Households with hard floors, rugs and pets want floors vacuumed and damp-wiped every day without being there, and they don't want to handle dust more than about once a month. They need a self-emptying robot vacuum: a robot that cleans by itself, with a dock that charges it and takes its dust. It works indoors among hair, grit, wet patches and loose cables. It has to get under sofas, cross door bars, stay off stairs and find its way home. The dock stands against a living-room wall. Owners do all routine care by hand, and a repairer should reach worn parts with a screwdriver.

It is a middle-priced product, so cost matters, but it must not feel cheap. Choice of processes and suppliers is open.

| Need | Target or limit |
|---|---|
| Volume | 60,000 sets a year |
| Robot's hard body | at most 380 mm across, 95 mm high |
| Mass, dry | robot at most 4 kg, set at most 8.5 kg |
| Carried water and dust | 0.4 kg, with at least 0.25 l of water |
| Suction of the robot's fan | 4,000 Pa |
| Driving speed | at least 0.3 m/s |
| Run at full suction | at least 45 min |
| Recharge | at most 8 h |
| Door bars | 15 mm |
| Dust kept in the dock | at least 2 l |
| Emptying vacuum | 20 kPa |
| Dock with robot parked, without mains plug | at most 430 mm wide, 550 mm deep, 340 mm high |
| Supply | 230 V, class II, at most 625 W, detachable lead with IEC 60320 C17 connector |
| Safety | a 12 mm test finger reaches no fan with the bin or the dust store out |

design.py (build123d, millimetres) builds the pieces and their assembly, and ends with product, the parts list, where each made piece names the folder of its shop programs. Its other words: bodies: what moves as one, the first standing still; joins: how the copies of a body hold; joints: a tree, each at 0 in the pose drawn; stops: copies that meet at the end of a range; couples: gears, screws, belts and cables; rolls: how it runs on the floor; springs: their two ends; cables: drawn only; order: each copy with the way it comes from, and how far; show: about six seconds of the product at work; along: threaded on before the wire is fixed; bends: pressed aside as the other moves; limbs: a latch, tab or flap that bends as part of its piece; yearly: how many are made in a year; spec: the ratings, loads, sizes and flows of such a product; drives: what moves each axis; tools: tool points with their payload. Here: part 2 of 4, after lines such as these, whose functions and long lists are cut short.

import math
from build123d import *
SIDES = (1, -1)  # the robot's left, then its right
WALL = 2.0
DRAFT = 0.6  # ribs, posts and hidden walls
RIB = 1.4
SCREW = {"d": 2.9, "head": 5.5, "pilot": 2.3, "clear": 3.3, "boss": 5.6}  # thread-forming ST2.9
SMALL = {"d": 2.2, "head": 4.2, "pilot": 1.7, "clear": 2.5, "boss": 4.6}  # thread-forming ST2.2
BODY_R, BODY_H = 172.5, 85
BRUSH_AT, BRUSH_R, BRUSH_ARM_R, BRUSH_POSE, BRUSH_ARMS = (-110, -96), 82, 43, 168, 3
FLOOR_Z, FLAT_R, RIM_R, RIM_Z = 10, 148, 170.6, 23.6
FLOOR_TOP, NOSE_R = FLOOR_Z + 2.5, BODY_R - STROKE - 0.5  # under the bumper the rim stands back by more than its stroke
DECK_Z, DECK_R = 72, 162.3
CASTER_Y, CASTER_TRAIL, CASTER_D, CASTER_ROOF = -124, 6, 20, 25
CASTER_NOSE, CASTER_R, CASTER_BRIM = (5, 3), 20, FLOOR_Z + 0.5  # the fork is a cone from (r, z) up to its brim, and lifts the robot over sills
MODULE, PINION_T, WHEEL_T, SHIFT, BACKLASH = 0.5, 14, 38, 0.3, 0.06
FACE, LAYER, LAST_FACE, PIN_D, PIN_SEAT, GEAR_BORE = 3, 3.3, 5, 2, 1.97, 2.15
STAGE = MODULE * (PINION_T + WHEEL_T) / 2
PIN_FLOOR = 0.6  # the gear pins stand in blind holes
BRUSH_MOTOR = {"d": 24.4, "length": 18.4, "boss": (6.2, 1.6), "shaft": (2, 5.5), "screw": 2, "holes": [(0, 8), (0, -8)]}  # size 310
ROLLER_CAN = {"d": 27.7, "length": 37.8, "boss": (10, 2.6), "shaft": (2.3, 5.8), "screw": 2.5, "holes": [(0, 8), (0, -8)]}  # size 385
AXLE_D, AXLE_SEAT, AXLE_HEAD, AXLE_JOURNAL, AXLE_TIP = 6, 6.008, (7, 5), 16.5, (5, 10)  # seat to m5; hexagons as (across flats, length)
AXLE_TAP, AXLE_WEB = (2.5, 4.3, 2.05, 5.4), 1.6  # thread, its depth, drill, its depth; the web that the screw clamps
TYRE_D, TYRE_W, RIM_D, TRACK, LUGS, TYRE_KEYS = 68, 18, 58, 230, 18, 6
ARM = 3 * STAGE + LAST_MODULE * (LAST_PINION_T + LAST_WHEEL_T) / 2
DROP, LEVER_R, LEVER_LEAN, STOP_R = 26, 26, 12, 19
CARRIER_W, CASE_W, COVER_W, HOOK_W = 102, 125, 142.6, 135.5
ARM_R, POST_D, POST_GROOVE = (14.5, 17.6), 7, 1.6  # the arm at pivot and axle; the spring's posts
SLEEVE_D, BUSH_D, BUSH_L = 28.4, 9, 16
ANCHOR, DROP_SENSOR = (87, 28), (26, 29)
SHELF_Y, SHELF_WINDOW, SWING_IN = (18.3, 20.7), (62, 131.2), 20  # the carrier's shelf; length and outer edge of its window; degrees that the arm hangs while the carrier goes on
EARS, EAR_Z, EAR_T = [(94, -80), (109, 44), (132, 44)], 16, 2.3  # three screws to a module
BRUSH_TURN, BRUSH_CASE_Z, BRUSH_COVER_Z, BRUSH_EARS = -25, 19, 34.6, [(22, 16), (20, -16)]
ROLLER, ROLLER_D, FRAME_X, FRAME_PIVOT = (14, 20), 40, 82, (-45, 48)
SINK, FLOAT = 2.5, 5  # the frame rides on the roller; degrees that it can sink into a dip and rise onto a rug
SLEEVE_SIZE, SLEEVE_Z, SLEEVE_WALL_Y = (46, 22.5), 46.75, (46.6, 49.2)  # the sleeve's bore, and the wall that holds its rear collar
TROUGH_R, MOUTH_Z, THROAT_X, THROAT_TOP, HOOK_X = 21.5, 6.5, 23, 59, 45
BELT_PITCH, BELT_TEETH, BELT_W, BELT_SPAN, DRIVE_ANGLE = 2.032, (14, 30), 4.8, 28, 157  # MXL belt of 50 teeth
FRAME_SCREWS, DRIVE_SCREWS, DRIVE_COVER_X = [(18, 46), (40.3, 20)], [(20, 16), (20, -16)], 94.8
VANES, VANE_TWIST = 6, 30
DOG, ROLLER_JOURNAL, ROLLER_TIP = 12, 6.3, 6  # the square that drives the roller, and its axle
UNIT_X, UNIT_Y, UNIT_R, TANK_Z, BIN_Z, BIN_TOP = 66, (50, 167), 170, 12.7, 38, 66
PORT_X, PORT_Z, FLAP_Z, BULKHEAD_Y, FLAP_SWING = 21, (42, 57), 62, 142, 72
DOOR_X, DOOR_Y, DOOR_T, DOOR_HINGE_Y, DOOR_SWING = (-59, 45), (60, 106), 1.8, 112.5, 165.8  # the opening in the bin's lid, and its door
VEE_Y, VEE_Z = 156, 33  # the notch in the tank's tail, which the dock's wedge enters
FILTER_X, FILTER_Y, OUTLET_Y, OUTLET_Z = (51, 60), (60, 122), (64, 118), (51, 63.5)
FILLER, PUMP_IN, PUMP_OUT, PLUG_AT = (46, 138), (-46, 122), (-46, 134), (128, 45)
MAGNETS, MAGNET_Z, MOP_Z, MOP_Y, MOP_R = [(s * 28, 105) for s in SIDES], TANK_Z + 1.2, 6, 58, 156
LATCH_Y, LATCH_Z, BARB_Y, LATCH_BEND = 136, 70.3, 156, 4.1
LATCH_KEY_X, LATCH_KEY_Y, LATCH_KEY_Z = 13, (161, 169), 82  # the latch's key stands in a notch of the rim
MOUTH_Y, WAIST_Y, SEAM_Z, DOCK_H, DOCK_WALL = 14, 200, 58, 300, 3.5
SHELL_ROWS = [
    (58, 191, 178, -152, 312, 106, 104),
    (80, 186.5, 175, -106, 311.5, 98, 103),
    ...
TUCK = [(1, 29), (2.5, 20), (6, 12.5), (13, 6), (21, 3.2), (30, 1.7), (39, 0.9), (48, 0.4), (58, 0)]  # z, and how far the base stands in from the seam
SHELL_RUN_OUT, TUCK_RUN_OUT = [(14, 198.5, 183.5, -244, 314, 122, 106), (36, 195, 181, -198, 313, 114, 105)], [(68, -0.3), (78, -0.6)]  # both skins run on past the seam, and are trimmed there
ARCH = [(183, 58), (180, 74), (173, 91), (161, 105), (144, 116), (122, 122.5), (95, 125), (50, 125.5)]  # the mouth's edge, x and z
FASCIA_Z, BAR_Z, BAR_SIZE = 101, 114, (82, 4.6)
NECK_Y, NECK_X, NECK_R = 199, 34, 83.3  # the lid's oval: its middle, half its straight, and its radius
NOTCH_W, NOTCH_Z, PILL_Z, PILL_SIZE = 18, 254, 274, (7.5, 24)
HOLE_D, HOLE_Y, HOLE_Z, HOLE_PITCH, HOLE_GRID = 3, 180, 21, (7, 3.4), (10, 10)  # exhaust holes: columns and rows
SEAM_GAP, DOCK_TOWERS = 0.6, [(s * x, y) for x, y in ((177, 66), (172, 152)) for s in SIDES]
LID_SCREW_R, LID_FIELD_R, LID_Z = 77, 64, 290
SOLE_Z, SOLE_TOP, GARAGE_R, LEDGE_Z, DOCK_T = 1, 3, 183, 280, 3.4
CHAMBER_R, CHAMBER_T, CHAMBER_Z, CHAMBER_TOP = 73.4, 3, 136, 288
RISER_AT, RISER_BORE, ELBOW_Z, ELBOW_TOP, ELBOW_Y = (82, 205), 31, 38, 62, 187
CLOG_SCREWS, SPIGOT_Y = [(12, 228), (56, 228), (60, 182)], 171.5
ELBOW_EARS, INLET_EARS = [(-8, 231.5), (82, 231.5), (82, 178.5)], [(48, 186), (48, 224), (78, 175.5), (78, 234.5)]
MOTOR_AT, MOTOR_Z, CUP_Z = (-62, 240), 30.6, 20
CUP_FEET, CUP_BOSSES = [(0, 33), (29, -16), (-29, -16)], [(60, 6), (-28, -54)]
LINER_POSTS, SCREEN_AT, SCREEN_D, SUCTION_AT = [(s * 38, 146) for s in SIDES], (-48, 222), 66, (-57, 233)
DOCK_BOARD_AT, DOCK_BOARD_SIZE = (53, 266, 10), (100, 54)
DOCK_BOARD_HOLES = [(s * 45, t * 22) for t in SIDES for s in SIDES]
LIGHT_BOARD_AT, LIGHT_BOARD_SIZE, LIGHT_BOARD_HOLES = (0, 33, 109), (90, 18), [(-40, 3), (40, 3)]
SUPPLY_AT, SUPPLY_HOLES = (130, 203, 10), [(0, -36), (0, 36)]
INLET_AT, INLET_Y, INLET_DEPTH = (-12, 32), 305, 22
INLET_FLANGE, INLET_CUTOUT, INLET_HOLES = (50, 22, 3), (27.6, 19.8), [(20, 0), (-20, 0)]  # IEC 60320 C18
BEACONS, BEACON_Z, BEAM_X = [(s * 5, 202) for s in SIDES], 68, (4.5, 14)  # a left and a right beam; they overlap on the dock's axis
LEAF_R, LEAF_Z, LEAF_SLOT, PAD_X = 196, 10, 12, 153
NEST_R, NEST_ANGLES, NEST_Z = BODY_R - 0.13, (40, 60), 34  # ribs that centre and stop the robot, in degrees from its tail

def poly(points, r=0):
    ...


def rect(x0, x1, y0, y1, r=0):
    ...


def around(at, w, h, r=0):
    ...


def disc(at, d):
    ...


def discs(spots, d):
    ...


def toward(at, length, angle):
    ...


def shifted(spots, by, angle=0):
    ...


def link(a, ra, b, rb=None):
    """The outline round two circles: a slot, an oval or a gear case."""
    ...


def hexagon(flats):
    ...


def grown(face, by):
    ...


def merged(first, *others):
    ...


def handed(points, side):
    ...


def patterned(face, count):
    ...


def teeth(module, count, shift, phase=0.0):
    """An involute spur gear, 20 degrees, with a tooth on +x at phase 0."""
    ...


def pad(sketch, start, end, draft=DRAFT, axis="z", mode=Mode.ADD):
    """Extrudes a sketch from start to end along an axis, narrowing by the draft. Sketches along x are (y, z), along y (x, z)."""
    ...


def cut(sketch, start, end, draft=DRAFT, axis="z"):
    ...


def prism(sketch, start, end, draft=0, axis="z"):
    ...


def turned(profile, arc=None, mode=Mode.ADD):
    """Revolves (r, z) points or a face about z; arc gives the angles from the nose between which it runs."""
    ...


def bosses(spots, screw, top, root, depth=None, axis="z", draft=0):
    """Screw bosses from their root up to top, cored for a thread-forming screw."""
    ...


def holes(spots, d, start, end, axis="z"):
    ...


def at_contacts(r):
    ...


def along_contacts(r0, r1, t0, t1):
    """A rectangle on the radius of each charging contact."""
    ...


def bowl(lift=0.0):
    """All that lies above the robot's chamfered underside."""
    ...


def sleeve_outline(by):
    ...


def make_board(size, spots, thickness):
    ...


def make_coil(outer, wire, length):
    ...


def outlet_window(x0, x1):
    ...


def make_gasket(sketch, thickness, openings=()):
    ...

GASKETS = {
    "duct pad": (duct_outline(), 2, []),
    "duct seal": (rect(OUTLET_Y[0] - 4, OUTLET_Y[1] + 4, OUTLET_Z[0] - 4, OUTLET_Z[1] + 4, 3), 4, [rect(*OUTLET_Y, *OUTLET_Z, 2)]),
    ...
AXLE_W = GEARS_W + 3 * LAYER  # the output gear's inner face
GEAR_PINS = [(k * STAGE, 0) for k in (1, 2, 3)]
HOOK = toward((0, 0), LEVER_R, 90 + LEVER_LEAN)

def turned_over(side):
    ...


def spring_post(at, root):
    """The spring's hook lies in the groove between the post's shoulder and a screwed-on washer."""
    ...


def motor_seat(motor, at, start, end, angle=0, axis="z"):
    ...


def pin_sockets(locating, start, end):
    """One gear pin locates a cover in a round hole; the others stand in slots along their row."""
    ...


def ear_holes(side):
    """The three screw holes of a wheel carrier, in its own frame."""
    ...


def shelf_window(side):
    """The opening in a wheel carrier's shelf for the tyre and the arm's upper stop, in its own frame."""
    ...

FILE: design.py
def make_wheel_carrier(side):
    low, plate, back = EAR_Z - TYRE_D / 2, CARRIER_W + WALL, ARM + TYRE_D / 2 + 2.4
    catch = shifted([(STOP_R - 2, -4.1), (STOP_R + 3, -4.1)], (0, 0), 90 + LEVER_LEAN - DROP)
    with BuildPart() as part:
        pad(poly([(-26, low - 2.5), (back + 11.6, low - 2.5), (back + 11.6, low), (back + 2, low), (back + 2, 33), (20, 33), (14, 21), (-6, 17), (-16.5, 8), (-16.5, low), (-26, low)]), CARRIER_W, plate, 0)
        pad(disc((0, 0), SLEEVE_D + 5), CARRIER_W, CASE_W - 0.3, 1)
        # Rear wall with the spring's post, the ears, and the block that stops the arm's drop
        pad(rect(back - 0.3, back + 2, low - 2, 33), plate, HOOK_W + 3)
        pad(rect(ANCHOR[0], back + 1, ANCHOR[1] - 1, ANCHOR[1] + 1), plate, HOOK_W - 4)
        spring_post(ANCHOR, plate)
        pad(rect(back, back + 11.6, low - 2.7, low), plate, HOOK_W + 3, 0.52)
        pad(rect(-26, 0, low - 2.5, low + 0.04), CARRIER_W, EARS[0][0] - 4.5, 0.52)
        pad(rect(-16.5, -14.5, low - 2.5, -4), plate, CASE_W - 7)
        pad(poly([catch[0], (9, 15.8), (11.5, 18.8), (11.5, catch[1][1]), catch[1]]), CASE_W + WALL, plate, -DRAFT)
        # The shelf under the spring carries its pull from the post back to the journal; a web ties it to each
        pad(rect(10.5, back + 1, *SHELF_Y), plate, HOOK_W + 3)
        pad(poly([(1, 15.5), (7, 12.6), (12.4, 18.8), (10, 20)]), plate, CASE_W - 0.3)
        pad(poly(shifted([(0, -2), (3, -8), (5, -8), (2, -2)], ANCHOR)), plate, HOOK_W - 2)
        add(shelf_window(1), mode=Mode.SUBTRACT)
        bosses([DROP_SENSOR], SMALL, CASE_W - 4, plate, 6)
        cut(disc(ANCHOR, 3.6), CARRIER_W, HOOK_W - 9)
        cut(disc((0, 0), SLEEVE_D + 0.3), CASE_W, CARRIER_W - 1, 0.52)
        add(ear_holes(1), mode=Mode.SUBTRACT)
        turned_over(side)
    return part.part


def make_arm_collar():
    bore = SLEEVE_D / 2 - (CASE_W - CARRIER_W) * math.tan(math.radians(0.52)) + 0.02
    with BuildPart() as part:
        turned([(bore - 0.05, 0), (15.8, 0), (15.9, 5), (bore + 0.3, 5), (bore, 4.6)])
    return part.part


def make_wheel_hub():
    """Its origin is the middle of the tyre."""
    half, nave = TYRE_W / 2, AXLE_W - AXLE_JOURNAL - TRACK / 2
    with BuildPart() as part:
        turned([(0, -half), (RIM_D / 2 + 1.5, -half), (RIM_D / 2 + 1.5, 1.2 - half), (RIM_D / 2, 1.2 - half), (RIM_D / 2 - 0.2, half), (RIM_D / 2 - 1.8, half), (RIM_D / 2 - 2, WALL - half), (0, WALL - half)])
        pad(disc((0, 0), 9.6), WALL - half, nave)
        cut(disc((0, 0), 5.6), -half, nave - AXLE_TIP[1] - AXLE_WEB)
        holes([(0, 0)], AXLE_TAP[0] + 0.3, -half, nave)
        pad(patterned(rect(4, RIM_D / 2 - 1.4, -0.7, 0.7), TYRE_KEYS), WALL - half, nave - 1.5)
        pad(patterned(rect(RIM_D / 2 - 1, RIM_D / 2 + 1, -1.5, 1.5), TYRE_KEYS), 1.2 - half, half)
        cut(hexagon(AXLE_TIP[0] - 0.05), nave - 5, nave - AXLE_TIP[1], 0)
        cut(hexagon(AXLE_TIP[0] - 0.05), nave - 5, nave, -DRAFT)
    return part.part


def make_tyre():
    half, r = TYRE_W / 2, TYRE_D / 2
    grooves = patterned(poly([(r - 1.5, -1.4), (r + 1, -2.2), (r + 1, 2.2), (r - 1.5, 1.4)]), LUGS)
    with BuildPart() as part:
        turned([(RIM_D / 2 - 0.3, 1.2 - half), (r - 0.8, 1.2 - half), (r, 2 - half), (r, half - 0.8), (r - 0.8, half), (RIM_D / 2 - 0.3, half)])
        cut([g.rotate(Axis.Z, 90 / LUGS) for g in grooves], 0.6, half, 0)
        cut([g.rotate(Axis.Z, -90 / LUGS) for g in grooves], 0.6, -half, 0)
        cut(patterned(rect(RIM_D / 2 - 1, RIM_D / 2 + 1, -1.5, 1.5), TYRE_KEYS), -half, half, 0)
    return part.part


WHEEL_COIL = (8, 1, math.dist(HOOK, ANCHOR) - POST_D)


def make_wheel_spring():
    return make_coil(*WHEEL_COIL)


# Caster; its origin is on the floor under the swivel
def caster_pin_hole(side):
    return prism(disc((CASTER_TRAIL, CASTER_D / 2), 2.46), side * 6.5, side * 45, 0, "x")


def make_caster_fork():
    """A cup with a conical bottom; a hood in it covers the roller and carries the stem."""
    top, brim, (flat, low) = CASTER_ROOF - 0.8, CASTER_BRIM, CASTER_NOSE
    pocket = around((0, CASTER_TRAIL), 14.4, CASTER_D + 1.6, 3)
    with BuildPart() as part:
        cup = turned([(0, low), (flat, low), (CASTER_R, brim), (CASTER_R - 0.25, top), (0, top)])
        turned([(0, low + WALL), (flat - 0.5, low + WALL), (CASTER_R - 2.1, brim + 1.2), (CASTER_R - 1.9, top), (0, top)], mode=Mode.SUBTRACT)
        add(prism(grown(pocket, WALL), low, top, DRAFT).intersect(cup))
        add(prism(around((0, CASTER_TRAIL), 2 * CASTER_R, 4.8), low, CASTER_D / 2 + 2.4, DRAFT).intersect(cup))
        cut(pocket, low, top - WALL)
        pad(disc((0, 0), 8), top, top + 0.7, 0)
        pad(disc((0, 0), 8), top - 1, top - 3.8, 1)
        holes([(0, 0)], 3.94, top - 4, top + 1)
        add([caster_pin_hole(s) for s in SIDES], mode=Mode.SUBTRACT)
    return part.part


def make_caster_roller():
    r = CASTER_D / 2
    with BuildPart() as part:
        turned(Face(Wire([Edge.make_three_point_arc((r - 1.4, -6.6), (r, 0), (r - 1.4, 6.6)), *Wire.make_polygon([(r - 1.4, 6.6), (r - 3, 6.6), (r - 3.2, 1), (3.1, 1), (2.9, 6.9), (1.35, 6.9), (1.35, -6.9), (2.9, -6.9), (3.1, -1), (r - 3.2, -1), (r - 3, -6.6), (r - 1.4, -6.6)], close=False).edges()])))
    return part.part


STEM = [(0, 1.2), (3.2, 1.2), (3.5, 0.9), (3.5, 0), (2, 0), (2, -13.3), (1.7, -13.6), (0, -13.6)]


def make_caster_stem():
    with BuildPart() as part:
        turned(STEM)
    return part.part


# Side brush and its drive
BRUSH_GEARS_Z = BRUSH_CASE_Z + WALL + 0.3


def brush_case_outline(by=0.0):
    return link((0, 0), 12.3 + by, (4 * STAGE, 0))


def brush_ears():
    return [link((x, math.copysign(12, y)), 3.2, (x, y)) for x, y in BRUSH_EARS]


def make_brush_case():
    floor = BRUSH_CASE_Z + WALL
    with BuildPart() as part:
        pad(brush_case_outline(), BRUSH_COVER_Z, BRUSH_CASE_Z)
        pad(brush_ears(), BRUSH_COVER_Z, BRUSH_COVER_Z - WALL, 0)
        cut(brush_case_outline(-1.5), BRUSH_COVER_Z, floor)
        pad(disc((0, 0), 11), floor - 1, FLOOR_Z)
        pad(disc((0, 0), 11), floor - 1, BRUSH_GEARS_Z - 0.1, 0)
        for k, pin in enumerate(GEAR_PINS):
            pad(disc(pin, 4.8), floor - 1, BRUSH_GEARS_Z + k * LAYER - 0.1)
        cut(disc((0, 0), 7.35), BRUSH_GEARS_Z, FLOOR_Z, 0.52)
        holes(GEAR_PINS, PIN_SEAT, BRUSH_CASE_Z + PIN_FLOOR, BRUSH_COVER_Z)
        holes(BRUSH_EARS, SMALL["clear"], BRUSH_CASE_Z, BRUSH_COVER_Z)
    return part.part


def make_brush_cover():
    top, motor = BRUSH_COVER_Z + 1.8, (4 * STAGE, 0)
    with BuildPart() as part:
        pad(merged(brush_case_outline(), *brush_ears()), BRUSH_COVER_Z, top, 0)
        for k, pin in enumerate([(0, 0)] + GEAR_PINS):
            pad(disc(pin, 4.8), BRUSH_COVER_Z + 1, BRUSH_GEARS_Z + k * LAYER + FACE + 0.15)
        pin_sockets(GEAR_PINS[2], BRUSH_CASE_Z, top - PIN_FLOOR)
        cut(disc((0, 0), 2.2), top, top - 8)
        motor_seat(BRUSH_MOTOR, motor, BRUSH_COVER_Z, top)
        holes(BRUSH_EARS, SMALL["clear"], BRUSH_COVER_Z, top)
    return part.part


BRUSH_Z, BRUSH_SEAT = (2.4, 9), 5.6  # the hub's underside and top, and where the shaft ends in it


def make_brush_gear():
    with BuildPart() as part:
        pad(teeth(MODULE, WHEEL_T, -SHIFT, 0.5), BRUSH_GEARS_Z, BRUSH_GEARS_Z + FACE, 0)
        pad(disc((0, 0), 7.15), BRUSH_GEARS_Z, BRUSH_Z[1], 0.52)
        pad(hexagon(5.5).rotate(Axis.Z, BRUSH_POSE - BRUSH_TURN), BRUSH_Z[1], BRUSH_SEAT, 0)
        cut(disc((0, 0), 3.4), BRUSH_GEARS_Z + FACE, BRUSH_SEAT + 8)
        holes([(0, 0)], SMALL["pilot"], BRUSH_SEAT, BRUSH_SEAT + 7)
    return part.part


def make_side_brush():
    """The hard hub; its lugs key the rubber arms that are moulded over it."""
    low, high = BRUSH_Z
    with BuildPart() as part:
        turned([(0, low), (5.1, low), (5.2, BRUSH_PARTING), (5.1, high), (0, high)])
        pad(patterned(rect(4, 8.5, -1.5, 1.5).rotate(Axis.Z, 180 / BRUSH_ARMS), BRUSH_ARMS), BRUSH_PARTING, BRUSH_PARTING + 2.4, 0)
        cut(hexagon(5.55), high, BRUSH_SEAT, 0)
        holes([(0, 0)], 4.8, low, BRUSH_SEAT - 1.3)
        holes([(0, 0)], SMALL["clear"], low, BRUSH_SEAT)
    return part.part


BRUSH_PARTING, ARM_KNEE, ARM_END_Z, TUFT_Z, TUFT_W = BRUSH_Z[0] + 1, (26, 35), (0.8, 4), 1.8, 2.8  # the arms step down toward the floor between two radii
BRISTLE_D, BRISTLE_LANDS = 0.8, 58


def tuft_pockets():
    return prism(patterned(rect(ARM_KNEE[1], BRUSH_ARM_R + 1, -TUFT_W / 2, TUFT_W / 2), BRUSH_ARMS), TUFT_Z, ARM_END_Z[1] + 1)


def make_brush_arms():
    (low, high), (knee, foot), (sole, instep), top = BRUSH_Z, ARM_KNEE, ARM_END_Z, BRUSH_PARTING + 3
    arm = poly([(8, -3.2), (foot - 3, -1.6), (foot - 1, -2.6), (BRUSH_ARM_R, -2.6), (BRUSH_ARM_R, 2.6), (foot - 1, 2.6), (foot - 3, 1.6), (8, 3.2)])
    with BuildPart() as part:
        turned([(8, BRUSH_PARTING), (knee, BRUSH_PARTING), (foot, sole), (BRUSH_R, sole), (BRUSH_R, instep), (foot, instep), (knee, top), (8, top)])
        pad(patterned(arm, BRUSH_ARMS), 0, high, 0, mode=Mode.INTERSECT)
        turned([(4, low), (10.5, low), (12, BRUSH_PARTING), (11.5, top), (7, high), (4, high)])
        add([make_side_brush(), tuft_pockets()], mode=Mode.SUBTRACT)
    return part.part


def make_tuft():
    root, r = BRUSH_ARM_R - 0.5, BRISTLE_D / 2
    with BuildPart() as part:
        pad(rect(ARM_KNEE[1], BRUSH_ARM_R, -TUFT_W / 2, TUFT_W / 2), TUFT_Z, ARM_END_Z[1], 0)
        for k in range(-2, 3):
            lands = Vector(BRISTLE_LANDS - root, 0, r)
            path = Wire([Edge.make_line((BRUSH_R - root, 0, r), lands), Edge.make_tangent_arc(lands, (-1, 0, 0), (0, 0, TUFT_Z + 1.6 - k % 2))])
            add(Pos(root, 0.45 * k) * Rot(0, 0, 2.5 * k) * Solid.sweep(Face(Wire.make_circle(r, Plane(path @ 0, z_dir=path % 0))), path))
    return part.part


# Roller frame; its pieces lie along x
IDLER, ROLLER_MOTOR = (toward(ROLLER, length, DRIVE_ANGLE) for length in (BELT_SPAN, BELT_SPAN + STAGE))
BELT_X, BEARING_X, GEARS_X = FRAME_X + 6.8, FRAME_X + 1, FRAME_X + 2.9
PULLEY_TOP = DRIVE_COVER_X - BEARING_X - 5.4


def trough(r, foot=None):
    y, z = ROLLER
    foot = z if foot is None else foot
    lean = (z - foot) * 0.02
    skirt = [(y - r, z), (y - r - lean, foot), (y + r + lean, foot), (y + r, z)] if foot < z else [(y - r, z), (y + r, z)]
    return Face(Wire([Edge.make_three_point_arc((y + r, z), (y, z + r), (y - r, z)), *Wire.make_polygon(skirt, close=False).edges()]))


def throat_window():
    return prism(sleeve_outline(-1), ROLLER[0] + TROUGH_R - 1.5, 70, 0, "y")


def frame_pilots(side):
    return prism(discs(FRAME_SCREWS, SMALL["pilot"]), side * (FRAME_X - 7), side * (FRAME_X + 1), 0, "x")


def make_roller_housing():
    (y, z), outer = ROLLER, TROUGH_R + WALL
    (top_y, top_z), rear = FRAME_SCREWS
    lugs = [merged(disc((top_y, top_z), 4.6), poly([(top_y - 2.3, top_z), (top_y - 2.5, z + 20), (top_y + 2.5, z + 20), (top_y + 2.3, top_z)])), link((y + TROUGH_R, z), 2.3, rear)]
    with BuildPart() as part:
        pad(merged(trough(outer), poly([(y - outer, z), (y - outer + 0.15, MOUTH_Z), (y + outer - 0.15, MOUTH_Z), (y + outer, z)])), -FRAME_X, FRAME_X, 0, "x")
        pad(rect(-THROAT_X - WALL, THROAT_X + WALL, y + 2, y + outer, 2), z, THROAT_TOP + WALL)
        pad(sleeve_outline(0.2), y + outer - 1, y + outer + 2, 0, "y")  # the sleeve is stretched over this spigot
        pad([around((s * HOOK_X, y), 14, 2 * outer + 3) for s in SIDES], z, z + 2, 0)
        for s in SIDES:
            pad(lugs, s * FRAME_X, s * (FRAME_X - 8), 0, "x")
        cut(trough(TROUGH_R, MOUTH_Z - 1), -FRAME_X, FRAME_X, 0, "x")
        cut(rect(-THROAT_X, THROAT_X, y + 4, y + TROUGH_R - 0.02, 1), z, THROAT_TOP)
        add([throat_window(), *map(frame_pilots, SIDES)], mode=Mode.SUBTRACT)
    return part.part


def side_plate():
    """The outline that both side plates share: the trough's end, the arm to the pivot, and a foot that meets the chassis when the frame has sunk."""
    y, z = ROLLER
    end = poly([(y - 24, MOUTH_Z), (y + 24, MOUTH_Z), (y + 29.5, z - 3), (y + 29.5, z + 4), (y + 18, z + 22), (y + 7, z + 29.5), (y, z + 29.5), (y - 24, z + 14)], 2)
    foot = poly([(-25, FLOOR_TOP + 0.02), (-19.5, FLOOR_TOP + 0.02), (-14, 30), (-28, 34)]).rotate(Axis((*FRAME_PIVOT, 0), (0, 0, 1)), SINK)
    return merged(end, link(FRAME_PIVOT, 4.5, (y - 12, z + 9), 13), foot)


def drive_outline(by=0.0):
    return link(ROLLER, 14 + by, ROLLER_MOTOR)


def drive_screws():
    return shifted(DRIVE_SCREWS, ROLLER, DRIVE_ANGLE)


def make_drive_plate():
    floor = FRAME_X + WALL
    with BuildPart() as part:
        pad(side_plate(), FRAME_X, floor, 0, "x")
        pad(drive_outline(), FRAME_X, DRIVE_COVER_X, axis="x")
        cut(drive_outline(-1.6), DRIVE_COVER_X, floor, axis="x")
        pad(disc(ROLLER, 17), floor, BEARING_X + 5, axis="x")
        pad(disc(IDLER, 5), floor, GEARS_X - 0.1, 0, "x")
        pad(disc(FRAME_PIVOT, 6.4), floor, floor + 2, 2, "x")
        bosses(drive_screws(), SMALL, DRIVE_COVER_X, FRAME_X, 6, "x", 0.52)
        holes([ROLLER], 12.94, BEARING_X, BEARING_X + 2, "x")
        cut(disc(ROLLER, 12.94), BEARING_X + 2, BEARING_X + 6, -DRAFT, "x")
        cut(disc(ROLLER, 11), BEARING_X, FRAME_X, -3, "x")
        holes([IDLER], PIN_SEAT, FRAME_X + PIN_FLOOR, floor + 1, "x")
        motor_seat(ROLLER_CAN, ROLLER_MOTOR, FRAME_X, floor + 1, DRIVE_ANGLE, "x")
        holes(FRAME_SCREWS, SMALL["clear"], FRAME_X, floor + 1, "x")
        cut(disc(FRAME_PIVOT, 2.93), FRAME_X, floor + 2, -DRAFT, "x")
    return part.part


def make_drive_cover():
    with BuildPart() as part:
        pad(merged(drive_outline(-0.1), *discs(drive_screws(), 5.4)), DRIVE_COVER_X, DRIVE_COVER_X + 1.8, 0, "x")
        pad(discs([ROLLER, IDLER], 5), DRIVE_COVER_X, DRIVE_COVER_X - 0.25, 0, "x")
        pad(disc(IDLER, 5), DRIVE_COVER_X + 1.8, DRIVE_COVER_X + 2 + PIN_FLOOR, 3, "x")
        holes([IDLER], PIN_D + 0.04, FRAME_X, DRIVE_COVER_X + 2, "x")
        holes(drive_screws(), SMALL["clear"], FRAME_X, DRIVE_COVER_X + 2, "x")
    return part.part


def make_idle_plate():
    y, z = ROLLER
    with BuildPart() as part:
        pad(side_plate(), -FRAME_X, -FRAME_X - WALL, 0, "x")
        cut(rect(y - 6.1, y + 6.1, 0, z + 6.1, 2), -FRAME_X, -FRAME_X - WALL, 0, "x")
        holes(FRAME_SCREWS, SMALL["clear"], -FRAME_X, -FRAME_X - WALL, "x")
        pad(disc(FRAME_PIVOT, 6.4), -FRAME_X - WALL, -FRAME_X - WALL - 2, 2, "x")
        cut(disc(FRAME_PIVOT, 2.93), -FRAME_X, -FRAME_X - WALL - 2, -DRAFT, "x")
    return part.part


def pulley_r(count):
    return count * BELT_PITCH / (2 * math.pi) - 0.254

def pulley_grooves(count):
    r = pulley_r(count)
    return patterned(poly([(r - 0.64, -0.38), (r + 0.2, -0.68), (r + 0.2, 0.68), (r - 0.64, 0.38)]), count)


PULLEY_BUSH = (PIN_D + 0.04, 4, 9)  # bore, outside, length


def make_gear_pulley():
    top = DRIVE_COVER_X - GEARS_X - 0.4
    with BuildPart() as part:
        pad(disc((0, 0), 2 * pulley_r(BELT_TEETH[0])), FACE, top, 0)
        cut(pulley_grooves(BELT_TEETH[0]), FACE, top, 0)
        pad(teeth(MODULE, WHEEL_T, -SHIFT, 0.5), 0, FACE, 0)
        holes([(0, 0)], PULLEY_BUSH[1] - 0.06, 0, top)
    return part.part


def make_roller_pulley():
    """Its origin is the axle's shoulder."""
    r, top = pulley_r(BELT_TEETH[1]), PULLEY_TOP
    with BuildPart() as part:
        pad(disc((0, 0), 2 * r), 0.4, top - 0.8, 0)
        cut(pulley_grooves(BELT_TEETH[1]), 0.4, top - 0.8, 0)
        pad(disc((0, 0), 2 * r + 3), top - 0.8, top, 0)
        cut(hexagon(AXLE_HEAD[0] - 0.05), 0, AXLE_HEAD[1], 0)
    return part.part


def make_belt():
    small, large = map(pulley_r, BELT_TEETH)
    with BuildPart() as part:
        pad(link(ROLLER, large + 0.66, IDLER, small + 0.66), BELT_X - 0.1, BELT_X + BELT_W - 0.1, 0, "x")
        cut(link(ROLLER, large + 0.01, IDLER, small + 0.01), BELT_X - 1, BELT_X + BELT_W, 0, "x")
    return part.part


# The roller's own z is the robot's x
CORE_ENDS, CORE_R = (3.5 - FRAME_X, FRAME_X - 2), (12.2, 10.6)
DOG_X = BEARING_X + 5 - ROLLER_JOURNAL
DOG_BAND = (DOG_X - 4, DOG_X - 5.5)


def make_drive_dog():
    """With the guard off, the roller's idle end drops out of its slot, and the roller tilts off this crowned square."""
    tip, square = DOG_X - ROLLER_TIP, around((0, 0), DOG, DOG, 2)
    with BuildPart() as part:
        pad(square, *DOG_BAND, 0)
        pad(square, DOG_BAND[0], DOG_X, 8)
        pad(square, DOG_BAND[1], tip - AXLE_WEB, 10)
        cut(hexagon(AXLE_TIP[0] - 0.05), DOG_X, tip, 0)
        holes([(0, 0)], AXLE_TAP[0] + 0.3, tip, tip - AXLE_WEB)
    return part.part


def make_roller_core():
    (idle, drive), (wide, slim) = CORE_ENDS, CORE_R
    socket = drive - 8.5
    with BuildPart() as part:
        turned([(wide - 1.9, idle), (wide + 3, idle), (wide + 3, idle + 1.5), (wide, idle + 1.5), (slim, drive), (0, drive), (0, socket - WALL), (slim - 1.8, socket - WALL)])
        cut(around((0, 0), DOG + 0.3, DOG + 0.3, 2), drive, socket, 1)
    return part.part


def make_roller_blades():
    (idle, drive), (wide, slim) = CORE_ENDS, CORE_R
    start = idle + 1.5
    section = Plane.XY.offset(start) * merged(disc((0, 0), 2 * wide + 2.2), *patterned(rect(slim, ROLLER_D / 2, -0.8, 0.8), VANES))
    with BuildPart() as part:
        add(Solid.extrude_linear_with_rotation(section, (0, 0, start), (0, 0, drive - start - 4), VANE_TWIST))
        turned([(0, start), (wide - 0.1, start), (slim - 0.1, drive), (0, drive)], mode=Mode.SUBTRACT)
    return part.part


def make_roller_plug():
    idle, bore = CORE_ENDS[0], CORE_R[0] - 1.9
    with BuildPart() as part:
        turned([(0, idle + 0.3), (bore - 1.8, idle + 0.3), (bore - 1.7, idle + 6), (bore - 0.3, idle + 6), (bore - 0.025, idle + 5.5), (bore + 0.03, idle), (bore + 2, idle), (bore + 2, idle - 1.5), (2.7, idle - 1.5), (2.7, idle - 2.5), (2.01, idle - 2.5), (2.01, idle - 6.2), (1.7, idle - 6.5), (0, idle - 6.5)])
    return part.part


def make_roller_cap():
    inner = 1.4 - FRAME_X
    with BuildPart() as part:
        pad(disc((0, 0), 18), inner, inner - 1.3, 0)
        pad(around((0, 0), 12, 12, 2), inner - 1.3, inner - 6.8)
        holes([(0, 0)], 8.96, inner, CORE_ENDS[0] - 6.5)
        holes([(0, 0)], 7, inner, CORE_ENDS[0] - 7.2)
    return part.part


BARB_REACH, BARB_Z, BARB = TROUGH_R + WALL + 1.7, ROLLER[1] + 1.85, 0.8  # the barbs hold by 45 degree ramps, and a pull lets them go


def guard_windows():
    """The openings under the guard's four barbs, through which the mould reaches them."""
    return [around((s * HOOK_X, ROLLER[0] + t * (BARB_REACH - 0.7)), 12, 1.4) for s in SIDES for t in SIDES]


def make_roller_guard():
    (y, z), reach = ROLLER, BARB_REACH
    hook = [(reach, MOUTH_Z - 1), (reach + 1.7, MOUTH_Z - 1), (reach + 1.4, z + 5), (reach + 0.3, z + 5), (reach - BARB, z + 3), (reach - BARB, BARB_Z + BARB), (reach, BARB_Z)]
    with BuildPart() as part:
        pad(rect(-FRAME_X - 6, FRAME_X - 0.2, y - reach - 3.5, y + reach + 3, 3), MOUTH_Z, MOUTH_Z - WALL, 45)
        cut(rect(2 - FRAME_X, FRAME_X - 4, y - 15.5, y + 15.5, 2), MOUTH_Z, MOUTH_Z - WALL, 0)
        for s in SIDES:
            hooks = prism([poly([(y + t * u, v) for u, v in hook]) for t in SIDES], s * HOOK_X - 6, s * HOOK_X + 6, 0, "x")
            add(hooks.intersect(prism(around((s * HOOK_X, y), 12, 70), MOUTH_Z - 1, z + 6, DRAFT)))
        pad(around((-FRAME_X - 2.5, y), 2.4, 11), MOUTH_Z, z - 6.05)
        pad([around((s * (FRAME_X - 1), y + t * 18.7), 1.4, 4.6) for s in SIDES for t in SIDES], MOUTH_Z, MOUTH_Z + 3)
        cut(guard_windows(), BARB_Z, 0, -0.55)
    return part.part


# The sleeve's outer and inner skin: along it, and out from its bore. Its thin fold flexes as the frame floats, and nothing slides
SLEEVE_Y = ROLLER[0] + TROUGH_R + WALL - 0.1
SLEEVE_SKINS = ([(0, 1.5), (2.2, 1.5), (5.6, 6.6), (9, 1.5), (11.6, 1.5), (12.9, 3)], [(0, 0), (2, 0), (5.6, 5.5), (9.2, 0), (11, 0), (12.9, 1.8)])


def sleeve_body(skin):
    return loft([Pos(0, -SLEEVE_Z, z) * sleeve_outline(by) for z, by in skin], ruled=True, mode=Mode.PRIVATE)


def make_duct_sleeve():
    """Its origin is on the frame's outlet; z runs to the bin."""
    with BuildPart() as part:
        add(sleeve_body(SLEEVE_SKINS[0]))
        add(sleeve_body(SLEEVE_SKINS[1]), mode=Mode.SUBTRACT)
    return part.part


# Bin and tank
FLAP_T, FLAP_X, FLAP_DROP = 1.5, PORT_X + 3, FLAP_Z - PORT_Z[0] + 1.2
FLAP_YS = (UNIT_Y[0] + WALL + 2.2, BULKHEAD_Y + 2.2)  # the pivots of the inlet flap and the emptying flap
TUNNEL_X, LATCH_PEGS = PORT_X + 4, [(s * 11, LATCH_Y - 6) for s in SIDES]


def unit_outline(by=0.0):
    face = rect(-UNIT_X - by, UNIT_X + by, UNIT_Y[0] - by, UNIT_Y[1] + by).intersect(disc((0, 0), 2 * (UNIT_R + by))).faces()[0]
    return face.fillet_2d(4 + by, [v for v in face.vertices() if abs(v.X) > UNIT_X - 5])


def vee(tip):
    return poly([(0, tip), (20, tip + 20), (-20, tip + 20)])


def make_tank():
    with BuildPart() as part:
        pad(unit_outline(), BIN_Z, TANK_Z)
        add(bowl(), mode=Mode.INTERSECT)
        water = prism(unit_outline(-WALL), BIN_Z, TANK_Z + WALL, DRAFT).intersect(bowl(2.3)).solid()
        add(water.cut(prism(vee(VEE_Y - WALL * math.sqrt(2)), TANK_Z, VEE_Z + WALL, DRAFT)), mode=Mode.SUBTRACT)
        cut(vee(VEE_Y), TANK_Z, VEE_Z)
        pad(discs(MAGNETS, 13.6), TANK_Z + 1, MAGNET_Z + WALL)
        pad(discs(MAGNETS, 9.6), MAGNET_Z + WALL, MAGNET_Z + 4.8)
        pad(disc(PUMP_OUT, 10.6), TANK_Z + 1, BIN_Z)
        pad([around((x, 92), RIB, 44) for x in (-12, 12)], TANK_Z + 1, TANK_Z + 12)
        cut(disc(PUMP_OUT, 7.1), BIN_Z, TANK_Z + WALL)
        holes([PUMP_OUT], 3, TANK_Z, TANK_Z + 3)
        holes(MAGNETS, 10, TANK_Z, MAGNET_Z)  # the mop's bosses stand in these, and take its drag
        holes(MAGNETS, 6.06, MAGNET_Z, MAGNET_Z + 3)
    return part.part


def bin_ports():
    """The bin's windows, each with the way in which its core leaves."""
    port = rect(-PORT_X, PORT_X, *PORT_Z, 2)
    mouth = prism(rect(-PORT_X - 3, PORT_X + 3, PORT_Z[0] - 1, PORT_Z[1] + 1.5, 2), UNIT_Y[1] - 3, 200, 0, "y")
    return [(prism(port, UNIT_Y[0] + 2.5, 20, 0, "y"), "-Y"), (prism(port, BULKHEAD_Y - 2.5, 200, 0, "y").fuse(mouth), "+Y"), (outlet_window(UNIT_X - 2.5, 100), "+X"), (prism(around(PLUG_AT, 12, 6), 2.5 - UNIT_X, -100, 0, "x"), "-X")]


def make_bin():
    floor, (f0, f1), (g0, g1) = BIN_Z + WALL, FILTER_X, FILTER_Y
    guide = lambda y, way: poly([(f0 - 1.8, y - way * 1.8), (UNIT_X - 1, y - way * 1.8), (UNIT_X - 1, y + way * 2.5), (f1, y + way * 2.5), (f1, y), (f0, y), (f0, y + way * 2.5), (f0 - 1.8, y + way * 2.5)])
    with BuildPart() as part:
        pad(unit_outline(), BIN_Z, BIN_TOP, -DRAFT)
        cut(unit_outline(-WALL), floor, BIN_TOP, -DRAFT)
        # The tunnel to the emptying port, the pump's dry room, the filler, the filter's guides and the inlet flap's cheeks
        pad([rect(-TUNNEL_X - 2, TUNNEL_X + 2, BULKHEAD_Y - 2, BULKHEAD_Y)] + [around((s * (TUNNEL_X + 1), 153), 2, 26) for s in SIDES], floor, BIN_TOP)
        pad([rect(1 - UNIT_X, -TUNNEL_X - 2, 110, 112), rect(-TUNNEL_X - 4, -TUNNEL_X - 1.5, 110, BULKHEAD_Y)], floor, BIN_TOP)
        pad(disc(FILLER, 17.6), floor, BIN_TOP)
        pad([guide(g0, 1), guide(g1, -1)], floor, BIN_TOP)
        pad([around((s * (TUNNEL_X + 1), UNIT_Y[0] + 4.5), 2, 7) for s in SIDES], floor, BIN_TOP)
        cut([link((y, FLAP_Z), 1.62, (y + 0.2, BIN_TOP + 1), 1.7) for y in FLAP_YS], TUNNEL_X - 1, TUNNEL_X + 2.1, 0, "x")
        cut([link((y, FLAP_Z), 1.62, (y + 0.2, BIN_TOP + 1), 1.7) for y in FLAP_YS], 1 - TUNNEL_X, -TUNNEL_X - 2.1, 0, "x")
        pad([around((s * (UNIT_X - WALL - 1.05), 100), 1.5, 70) for s in SIDES] + [around((0, UNIT_Y[0] + WALL + 1.05), 90, 1.5), around((0, UNIT_Y[1] - WALL - 1.05), 40, 1.5)], BIN_Z, BIN_Z - 1.5, 10)
        cut(disc(FILLER, 14), BIN_TOP, BIN_Z)
        holes([PUMP_IN, PUMP_OUT], 4, BIN_Z, floor)
        add([port for port, _ in bin_ports()], mode=Mode.SUBTRACT)
    return part.part


DOOR_Z, DOOR_HINGE = BIN_TOP + WALL, (DOOR_HINGE_Y, BIN_TOP + WALL + DOOR_T)
DOOR_PIN, DOOR_PIN_SEAT, DOOR_PIN_BORE = (1.5, 10), 1.49, 1.7  # the pin's grooved half bites into the lid's ear
KNUCKLE_R, KNUCKLE_X, DOOR_EAR_X = 1.75, (33, 39.8), (40, 44)


def door_outline(by=0.0):
    return rect(DOOR_X[0] - by, DOOR_X[1] + by, DOOR_Y[0] - by, DOOR_Y[1] + by, 6 + by)


def door_pin_hole(side, d, start):
    return prism(disc(DOOR_HINGE, d), side * start, side * 100, 0, "x")


def flap_stop(pivot, root):
    """A post that the flap meets when it is wide open."""
    y, z = shifted([(0, -10)], (pivot, FLAP_Z), FLAP_SWING)[0]
    pad(around((0, y + 0.8), 10, 1.6), root, z + 0.02)


def make_bin_lid():
    top, (y, z) = DOOR_Z, DOOR_HINGE
    ear = merged(disc(DOOR_HINGE, 2 * KNUCKLE_R), rect(y - KNUCKLE_R, y + KNUCKLE_R, top, z))
    with BuildPart() as part:
        pad(unit_outline(0.3), BIN_TOP, top, 0)
        for s in SIDES:
            pad(ear, s * DOOR_EAR_X[0], s * DOOR_EAR_X[1], 0, "x")
        add([door_pin_hole(s, DOOR_PIN_SEAT, DOOR_EAR_X[0]) for s in SIDES], mode=Mode.SUBTRACT)
        pad([around((x, LATCH_Y - 6), 2.4, 12) for x in (-11, 0, 11)], top, LATCH_Z)
        pad(discs(LATCH_PEGS, 2), LATCH_Z, LATCH_Z + 1.4, 2)
        pad([around((s * (UNIT_X - WALL - 0.55), y), 1.5, 22) for s, y in ((1, 138), (-1, 84))] + [around((s * 38, UNIT_Y[0] + WALL + 0.55), 16, 1.5) for s in SIDES], BIN_TOP, BIN_TOP - 1.5, 10)
        pad([around((s * (TUNNEL_X + 1), y + 0.1), 1.6, 2.6) for s in SIDES for y in FLAP_YS], BIN_TOP, FLAP_Z + 1.7, 0)
        flap_stop(FLAP_YS[1], BIN_TOP)
        cut([disc(FILLER, 14), rect(FILTER_X[0], FILTER_X[1], *FILTER_Y)], BIN_TOP, top, 0)
        cut(door_outline(), BIN_TOP, top, -5)
    return part.part


def make_bin_door():
    """Its seal plugs the lid's opening and holds it shut; in the robot, its ribs lie under the deck."""
    y, top = DOOR_HINGE
    knuckle = merged(disc(DOOR_HINGE, 2 * KNUCKLE_R), rect(DOOR_Y[1], y, top - KNUCKLE_R, top))
    with BuildPart() as part:
        pad([door_outline(4), rect(34, 48, DOOR_Y[0] - 14, DOOR_Y[0] + 6, 3)], DOOR_Z, top, 0)
        for s in SIDES:
            pad(knuckle, s * KNUCKLE_X[0], s * KNUCKLE_X[1], 0, "x")
        add([door_pin_hole(s, DOOR_PIN_BORE, KNUCKLE_X[0]) for s in SIDES], mode=Mode.SUBTRACT)
        pad([around((s * 42, sum(DOOR_Y) / 2), 2, 44) for s in SIDES], top, DECK_Z - 0.3)
        pad(door_outline(-2.1).cut(door_outline(-3.8)).faces()[0], DOOR_Z, DOOR_Z - 2.8, 0)
        flap_stop(FLAP_YS[0], DOOR_Z)
    return part.part


# A torsion spring on each flap's rod: its wire, the coil's radius and pitch, its legs, and where it starts along the rod
FLAP_WIRE, FLAP_COIL_R, FLAP_COIL_PITCH, FLAP_LEGS, FLAP_COIL_X = 0.3, 1.85, 0.4, (6, 5.2), 22
FLAP_LEG_WAYS, FLAP_COILS = (-60, 26), 6  # the ways of the flap's leg and the lid's, in degrees up from +y
FLAP_WRAP = 360 * FLAP_COILS + FLAP_LEG_WAYS[0] + 180 - FLAP_LEG_WAYS[1]
FLAP_COIL_END = FLAP_COIL_X + FLAP_COIL_PITCH * FLAP_WRAP / 360
FLAP_LEG_ROOTS = [(x, *toward((0, 0), FLAP_COIL_R, way + turn)) for x, way, turn in zip((FLAP_COIL_X, FLAP_COIL_END), FLAP_LEG_WAYS, (-90, 90))]
FLAP_LEG_TIPS = [(x, *toward((y, z), length, way)) for (x, y, z), length, way in zip(FLAP_LEG_ROOTS, FLAP_LEGS, FLAP_LEG_WAYS)]


def make_flap():
    """Its origin is on the pivot; it hangs along -z and shuts toward -y. The spring's leg bears on the edge of its notch."""
    with BuildPart() as part:
        pad(rect(-FLAP_X, FLAP_X, -FLAP_DROP, 0), 0, -FLAP_T, 0, "y")
        cut(rect(FLAP_COIL_X - 0.5, FLAP_X, -2 * FLAP_COIL_R - 0.25, 0), 0, -FLAP_T, 0, "y")
        pad(disc((0, 0), 3), -TUNNEL_X - 1.8, TUNNEL_X + 1.8, 0, "x")
    return part.part


def make_flap_spring():
    r = FLAP_WIRE / 2
    with BuildPart() as part:
        pad(disc((0, 0), 2 * (FLAP_COIL_R + r + 0.01)), FLAP_COIL_X - r - 0.01, FLAP_COIL_END + r + 0.01, 0, "x")
        holes([(0, 0)], 2 * (FLAP_COIL_R - r - 0.01), 0, FLAP_X, "x")
        for root, tip, length in zip(FLAP_LEG_ROOTS, FLAP_LEG_TIPS, FLAP_LEGS):
            add(Solid.make_cylinder(r, length, Plane(root, z_dir=Vector(tip) - Vector(root))))
    return part.part


GASKETS |= {
    "flap seal": (poly([(-FLAP_X, -FLAP_DROP), (FLAP_X, -FLAP_DROP), (FLAP_X, -2.8), (-FLAP_X, -2.8)], 0.5), 1, []),
    "door seal": (door_outline(0.9), 3, [door_outline(-2.1)]),
}


def make_flap_seal():
    return make_gasket(*GASKETS["flap seal"])


def make_door_seal():
    return make_gasket(*GASKETS["door seal"])


def make_latch():
    """A thumb presses its key down, and the barb leaves the deck."""
    top, key = LATCH_Z + 1.5, rect(-LATCH_KEY_X, LATCH_KEY_X, *LATCH_KEY_Y, 2)
    with BuildPart() as part:
        pad(rect(-LATCH_KEY_X - 1, LATCH_KEY_X + 1, LATCH_Y - 12, LATCH_KEY_Y[1], 2), LATCH_Z, top, 0)
        pad(key, top, LATCH_KEY_Z)
        cut(grown(key, -RIB), LATCH_Z, LATCH_KEY_Z - RIB)
        holes(LATCH_PEGS, 2.1, LATCH_Z, top)
        pad(poly([(BARB_Y - 5, top - 0.5), (BARB_Y - 5, top), (BARB_Y - 1, DECK_Z + 1), (BARB_Y, DECK_Z + 1), (BARB_Y, top - 0.5)]), -7, 7, 0, "x")
    return part.part


def make_fill_plug():
    with BuildPart() as part:
        pad(link((0, 0), 9, (-13, 4), 3.5), 0, 1.5, 0)
        turned([(0, 0), (7.2, 0), (7.2, -5), (6.4, -6), (0, -6)])
        cut(disc((0, 0), 10.4), -6, 0, 1)
        holes([(0, 0)], 1, 0, 1.5)  # lets air in as the pump draws
    return part.part


def mop_outline(by=0.0):
    face = rect(-200, 200, MOP_Y - by, 200).intersect(disc((0, 0), 2 * (MOP_R + by))).faces()[0]
    return face.fillet_2d(14, [v for v in face.vertices() if v.Y < MOP_Y + 5])


def make_mop_plate():
    top = MOP_Z + 2.5
    with BuildPart() as part:
        pad(mop_outline(-3), MOP_Z, top, 10)
        pad(discs(MAGNETS, 9.6), top, MAGNET_Z)
        pad(disc(PUMP_OUT, 7), top, TANK_Z)
        holes(MAGNETS, 6.06, MAGNET_Z, MAGNET_Z - 3)
        cut(discs(MAGNETS, 5), MOP_Z, top - 0.4, 0)
        cut(link((-62, PUMP_OUT[1]), 1.5, (62, PUMP_OUT[1])), MOP_Z, MOP_Z + 0.7, 0)
        holes([PUMP_OUT], 2.6, MOP_Z, TANK_Z)
    return part.part


GASKETS["mop cloth"] = (mop_outline(), MOP_Z + 0.5, [])


def make_mop_cloth():
    return make_gasket(*GASKETS["mop cloth"])


# Dock
def plan(z, mouth, waist, front, back, front_r, back_r):
    """A level section of the dock. Low down it runs on past the mouth, where the shell is cut off."""
    half = lambda y: mouth + (waist - mouth) * (y - MOUTH_Y) / (WAIST_Y - MOUTH_Y)
    face = poly([(half(front), front), (half(back), back), (-half(back), back), (-half(front), front)])
    face = face.fillet_2d(front_r, [v for v in face.vertices() if v.Y < front + 1])
    return Pos(0, 0, z) * face.fillet_2d(back_r, [v for v in face.vertices() if v.Y > back - 1])


def seam_plan(z, by):
    _, mouth, waist, front, back, front_r, back_r = SHELL_ROWS[0]
    return plan(z, mouth - by, waist - by, front + by, back - by, front_r - by, back_r - by)


def shell_room_rows():
    """The shell's rows, moved in by its wall square to the skin."""
    skin, rows = SHELL_RUN_OUT + SHELL_ROWS, []
    for k, row in enumerate(skin):
        below, above = skin[max(k - 1, 0)], skin[min(k + 1, len(skin) - 1)]
        by = [DOCK_WALL * math.hypot(1, (b - a) / (above[0] - below[0])) for a, b in zip(below, above)]
        rows.append((row[0], row[1] - by[1], row[2] - by[2], row[3] + by[3], row[4] - by[4], row[5] - DOCK_WALL - 1, row[6] - DOCK_WALL))
    return rows


def oval(r):
    return link((-NECK_X, NECK_Y), r, (NECK_X, NECK_Y))


def on_oval(r, angles):
    return [toward((math.copysign(NECK_X, math.cos(math.radians(a))), NECK_Y), r, a) for a in angles]


def arch(by=0.0, foot=SEAM_Z - 5):
    """The mouth above the seam, as (x, z)."""
    half = [(x + by * min(x / ARCH[2][0], 1) ** 6, z + by * min((z - SEAM_Z) / (ARCH[3][1] - SEAM_Z), 1)) for x, z in ARCH]
    top = Edge.make_spline(half + handed(half[::-1], -1), tangents=[(-0.04, 1, 0), (-0.04, -1, 0)])
    return Face(Wire([top, *Wire.make_polygon([handed(half, -1)[0], (-half[0][0], foot), (half[0][0], foot), half[0]], close=False).edges()]))


def notch_bar():
    half, edge = NOTCH_W / 2, 4
    notch = merged(link((0, NOTCH_Z + half), half, (0, DOCK_H + 15)), rect(-half - edge, half + edge, DOCK_H - edge, DOCK_H + 30))
    return prism(notch.cut(*discs([(s * (half + edge), DOCK_H - edge) for s in SIDES], 2 * edge)).faces()[0], 0, NECK_Y - CHAMBER_R + 1, 0, "y")


def ahead_of(y):
    return prism(rect(-300, 300, -300, y), -40, 400)


LEDGE_SCREWS, LID_SCREWS = on_oval(77.6, (50, 130, 230, 310)), on_oval(LID_SCREW_R, (25, 85, 95, 155, 205, 265, 275, 335))


def make_dock_shell():
    lip = MOUTH_Y + 2.2
    with BuildPart() as part:
        loft([plan(*row) for row in SHELL_RUN_OUT + SHELL_ROWS])
        split(bisect_by=Plane.XY.offset(SEAM_Z))
        room = loft([plan(*row) for row in shell_room_rows()], mode=Mode.PRIVATE)
        add(room.intersect(prism(poly([(lip, SEAM_Z - 1), (400, SEAM_Z - 1), (400, LEDGE_Z), (lip + 2.3, LEDGE_Z)]), -300, 300, 0, "x")), mode=Mode.SUBTRACT)
        add(ahead_of(MOUTH_Y), mode=Mode.SUBTRACT)
        cut(arch(), MOUTH_Y - 1, lip + 1.2, 0, "y")
        # The neck: the lid's seat, the ledge that carries the bag chamber, and the notch
        cut(oval(NECK_R), DOCK_H, LEDGE_Z + 2.5)
        cut(oval(CHAMBER_R + 0.8), LEDGE_Z - 1, DOCK_H, 0)
        pad(discs(LEDGE_SCREWS, SCREW["boss"] + 0.2), LEDGE_Z, LEDGE_Z - 6)
        holes(LEDGE_SCREWS, SCREW["pilot"], LEDGE_Z - 6, LEDGE_Z + 3)
        add(notch_bar(), mode=Mode.SUBTRACT)
    return part.part


def exhaust_holes(side):
    spots = [(HOLE_Y + HOLE_PITCH[0] * (k + j % 2 / 2), HOLE_Z + HOLE_PITCH[1] * j) for k in range(HOLE_GRID[0]) for j in range(HOLE_GRID[1])]
    return prism(discs(spots, HOLE_D), side * (PAD_X + 0.5), side * 200, 0, "x")


def inlet_hole():
    """The mains inlet's niche, with its cut-out and the pilots for its screws."""
    (x, z), (w, h, _) = INLET_AT, INLET_FLANGE
    niche = prism(rect(x - w / 2 - 1, x + w / 2 + 1, -30, z + h / 2 + 1, 2), INLET_Y, 350, 0, "y")
    return niche.fuse(prism(around(INLET_AT, *INLET_CUTOUT, 3), INLET_Y, INLET_Y - 4, 0, "y"), prism(discs(shifted(INLET_HOLES, INLET_AT), SCREW["pilot"]), INLET_Y, INLET_Y - 7.2, 0, "y"))


def sole_cutout():
    """The sole plate stays clear of the wheels and the mop."""
    return rect(-141, 141, 0, MOP_R + 10).intersect(disc((0, 0), 2 * MOP_R + 4)).faces()[0]


def base_skin():
    return loft([seam_plan(z, by) for z, by in TUCK + TUCK_RUN_OUT], mode=Mode.PRIVATE).split(Plane.XY.offset(SEAM_Z), Keep.BOTTOM)


def elbow_outline(by=0.0):
    x, y = RISER_AT
    r = y - ELBOW_Y + by
    return merged(link((-PORT_X - 4 + y - ELBOW_Y, y), r, RISER_AT), rect(-PORT_X - 4 - by, x - 20, y - r, y))


def elbow_lobes(spots, r):
    return [link((x, y + math.copysign(6, RISER_AT[1] - y)), r, (x, y)) for x, y in spots]


def make_dock_base():
    wall, lip, root = DOCK_WALL, MOUTH_Y + 2.2, SOLE_TOP - 1
    lean = [math.atan2(TUCK[max(k - 1, 0)][1] - TUCK[min(k + 1, len(TUCK) - 1)][1], TUCK[min(k + 1, len(TUCK) - 1)][0] - TUCK[max(k - 1, 0)][0]) for k in range(len(TUCK))]
    inner = [(SOLE_TOP, TUCK[0][1])] + [(z + wall * math.sin(a), by + wall * math.cos(a)) for (z, by), a in zip(TUCK[1:], lean[1:])]
    mouth = poly([(-ARCH[0][0] - 0.1, SEAM_Z + 30), (0.6 - ARCH[0][0], SOLE_TOP), (ARCH[0][0] - 0.6, SOLE_TOP), (ARCH[0][0] + 0.1, SEAM_Z + 30)], 21)
    rear, tip = SHELL_ROWS[0][4], VEE_Y + 0.6
    wedge = poly([(2, tip + 2), (13, tip + 13), (13, GARAGE_R + 2), (-13, GARAGE_R + 2), (-13, tip + 13), (-2, tip + 2)])
    with BuildPart() as part:
        # Everything that stands on the sole plate, trimmed to the skin
        turned([(GARAGE_R + 0.4, root), (GARAGE_R + 3.2, root), (GARAGE_R + 2.6, SEAM_Z), (GARAGE_R + 1, SEAM_Z)], (111, 249))
        cut([rect(-PORT_X - 3.2, PORT_X + 3.2, 170, 200)], SEAM_Z, ELBOW_Z)
        cut(along_contacts(170, 200, -LEAF_SLOT / 2, LEAF_SLOT / 2), SEAM_Z, 16)
        # Cheeks guard the contacts; the ribs centre the robot, and the wedge turns it square
        pad([cheek for s in SIDES for cheek in along_contacts(BODY_R + 0.5, GARAGE_R + 2, s * LEAF_SLOT / 2, s * (LEAF_SLOT / 2 + 2.4))], root, 42)
        pad([rect(NEST_R, GARAGE_R + 2, -1.4, 1.4).rotate(Axis.Z, 90 + s * angle) for angle in NEST_ANGLES for s in SIDES], root, NEST_Z)
        pad(discs(DOCK_TOWERS, 12.4), SOLE_Z, SEAM_Z)
        pad(wedge, SOLE_Z, VEE_Z - 2)
        pad([elbow_outline(3.1), *elbow_lobes(CLOG_SCREWS, 7.1), *elbow_lobes(ELBOW_EARS, 1.3), poly([(20, 183.6), (42, 179.6), (42, 185), (20, 185)])], root, ELBOW_Z)
        pad([around((s * (PAD_X - 1), y), 2.4, 8) for s in SIDES for y in (186, 228)], root, 48)
        pad([around((s * 50, rear - 5.8), 3.2, 7.6) for s in SIDES], root, SEAM_Z)
        pad(around((INLET_AT[0], INLET_Y + 2.6), INLET_FLANGE[0] + 8, 12), root, INLET_AT[1] + INLET_FLANGE[1] / 2 + 4)
        pad([around((x, INLET_Y - 5), 6.4, 8) for x, _ in shifted(INLET_HOLES, INLET_AT)], root, INLET_AT[1] + 3)
        pad(rect(-200, 200, 60, 330).cut(disc((0, 0), 2 * GARAGE_R + 3)).faces()[0], root, SOLE_Z + wall, 0)
        pad([around((x, 262), 1.8, 90) for x in (-115, -8, 100)] + [around((0, y), 340, 1.8) for y in (252, 297)], root, 7.6)
        bosses(ELBOW_EARS, SCREW, ELBOW_Z, root, 12.5)
        bosses(shifted(CUP_FEET, MOTOR_AT), SCREW, CUP_Z, root, 14)
        bosses(shifted(SUPPLY_HOLES, SUPPLY_AT), SMALL, SUPPLY_AT[2], root, 6.5)
        bosses(shifted(DOCK_BOARD_HOLES, DOCK_BOARD_AT), SMALL, DOCK_BOARD_AT[2], root, 6)
        bosses(at_contacts(LEAF_R), SMALL, LEAF_Z, root, 7)
        skin = base_skin()
        add(skin, mode=Mode.INTERSECT)
        room = loft([seam_plan(z, by) for z, by in inner], ruled=True, mode=Mode.PRIVATE)
        add(skin.cut(room.cut(prism(poly([(-300, 0), (lip + 0.6, 0), (lip, SEAM_Z + 1), (-300, SEAM_Z + 1)]), -300, 300, 0, "x"))))
        add(ahead_of(MOUTH_Y), mode=Mode.SUBTRACT)
        cut(mouth, MOUTH_Y - 1, lip + 1, 0, "y")
        cut(sole_cutout(), 0, SOLE_TOP + 1, 0)
        cut(around((0, 170), 500, 400).cut(seam_plan(0, SEAM_GAP).intersect(rect(-250, 250, MOUTH_Y + SEAM_GAP, 400)).faces()[0]).faces()[0], SEAM_Z - SEAM_GAP, SEAM_Z, 0)
        cut(grown(wedge, -2.6), SOLE_Z, VEE_Z - 4.2)
        pad([around((s * 50, rear - 5.9), 1.9, 3.8) for s in SIDES], SEAM_Z, SEAM_Z + 2.8, 0)
        cut(discs(DOCK_TOWERS, 8.2), 0, SEAM_Z - WALL)
        holes(DOCK_TOWERS, SCREW["clear"], SEAM_Z - 3, SEAM_Z)
        cut([elbow_outline(0.9), *elbow_lobes(CLOG_SCREWS, 4.9)], SOLE_Z, ELBOW_Z)  # the clog window comes out through this well
        add([*map(exhaust_holes, SIDES), inlet_hole()], mode=Mode.SUBTRACT)
    return part.part


LINER_Y = MOUTH_Y + 3.2


def bar_outline(by=0.0):
    reach = (BAR_SIZE[0] - BAR_SIZE[1]) / 2
    return link((-reach, BAR_Z), BAR_SIZE[1] / 2 + by, (reach, BAR_Z))


def liner_windows():
    beams = [rect(s * BEAM_X[0], s * BEAM_X[1], BEACON_Z + 1, BEACON_Z + 9, 1) for s in SIDES]
    return [(prism(bar_outline(0.05), LINER_Y - 1, LINER_Y + 3, 0, "y"), "-Y"), (prism(beams, 172, 260, 0, "y"), "+Y")]


def make_garage_liner():
    top = FASCIA_Z + DOCK_T
    inner = [(GARAGE_R + 1, SEAM_Z), (ARCH[1][0] + 0.4, ARCH[1][1]), (ARCH[2][0] - 1.5, ARCH[2][1]), (ARCH[3][0] + 1, FASCIA_Z)]
    outer = [(inner[0][0] + 2.6, SEAM_Z), (inner[1][0] + 2.7, inner[1][1] + 0.6), (inner[2][0] + 2.5, inner[2][1] + 1.4), (inner[3][0] + 1, top)]
    section = [Edge.make_spline(inner), Edge.make_spline(outer), Edge.make_line(inner[0], outer[0]), *Wire.make_polygon([inner[-1], (0, FASCIA_Z), (0, top), outer[-1]], close=False).edges()]
    # The wings are screwed to the base, and their edges hold the shell in line with it
    wings = [poly(handed([(168, 58), (183.6, 58), (176.6, 158), (163, 158), (104, 140)], s), 2) for s in SIDES]
    gate_tab = around((-42, GARAGE_R + 1), 10, 10, 2)
    with BuildPart() as part:
        pad([*wings, gate_tab], SEAM_Z, SEAM_Z + WALL, 0)
        cut(disc((0, 0), 2 * GARAGE_R + 3), SEAM_Z, top, 0)
        turned(Face(Wire(section)))
        add(ahead_of(LINER_Y), mode=Mode.SUBTRACT)
        fascia = prism(poly([(LINER_Y, FASCIA_Z + 1), (LINER_Y + 2.1, FASCIA_Z + 1), (LINER_Y + 1.8, 130), (LINER_Y, 130)]), -200, 200, 0, "x")
        add(fascia.intersect(prism(arch(1), 0, 30, 0, "y")))
        pad([around((x, 70), RIB, 90) for x in (-90, -20, 20, 90)] + [around((0, 80), 230, RIB)], top - 1, top + 3.6)
        bosses(DOCK_TOWERS, SCREW, SEAM_Z + 9, SEAM_Z + 1, 10)
        bosses(LINER_POSTS, SCREW, CHAMBER_Z, top - 1, 14)
        bosses(shifted(LIGHT_BOARD_HOLES, LIGHT_BOARD_AT), SMALL, LIGHT_BOARD_AT[2], top - 1, 6.4)
        add([window for window, _ in liner_windows()], mode=Mode.SUBTRACT)
    return part.part


def make_light_bar():
    with BuildPart() as part:
        pad(bar_outline(), LINER_Y + 2.1, LINER_Y - 0.2, 0, "y")
        pad(bar_outline(1.8), LINER_Y + 2.1, LINER_Y + 3.5, 0, "y")
    return part.part


def make_light_board():
    return make_board(LIGHT_BOARD_SIZE, LIGHT_BOARD_HOLES, 1.2)


def make_dock_board():
    return make_board(DOCK_BOARD_SIZE, DOCK_BOARD_HOLES, 1.6)


TONGUE_Y, FLANGE_Z, CHAMBER_FLOOR = 114.9, LEDGE_Z + 5, CHAMBER_Z + CHAMBER_T
BAG_LEAD, BAG_LEAD_D = (55, RISER_AT[1] + 10), 10  # the hole passes the bag switch's plug
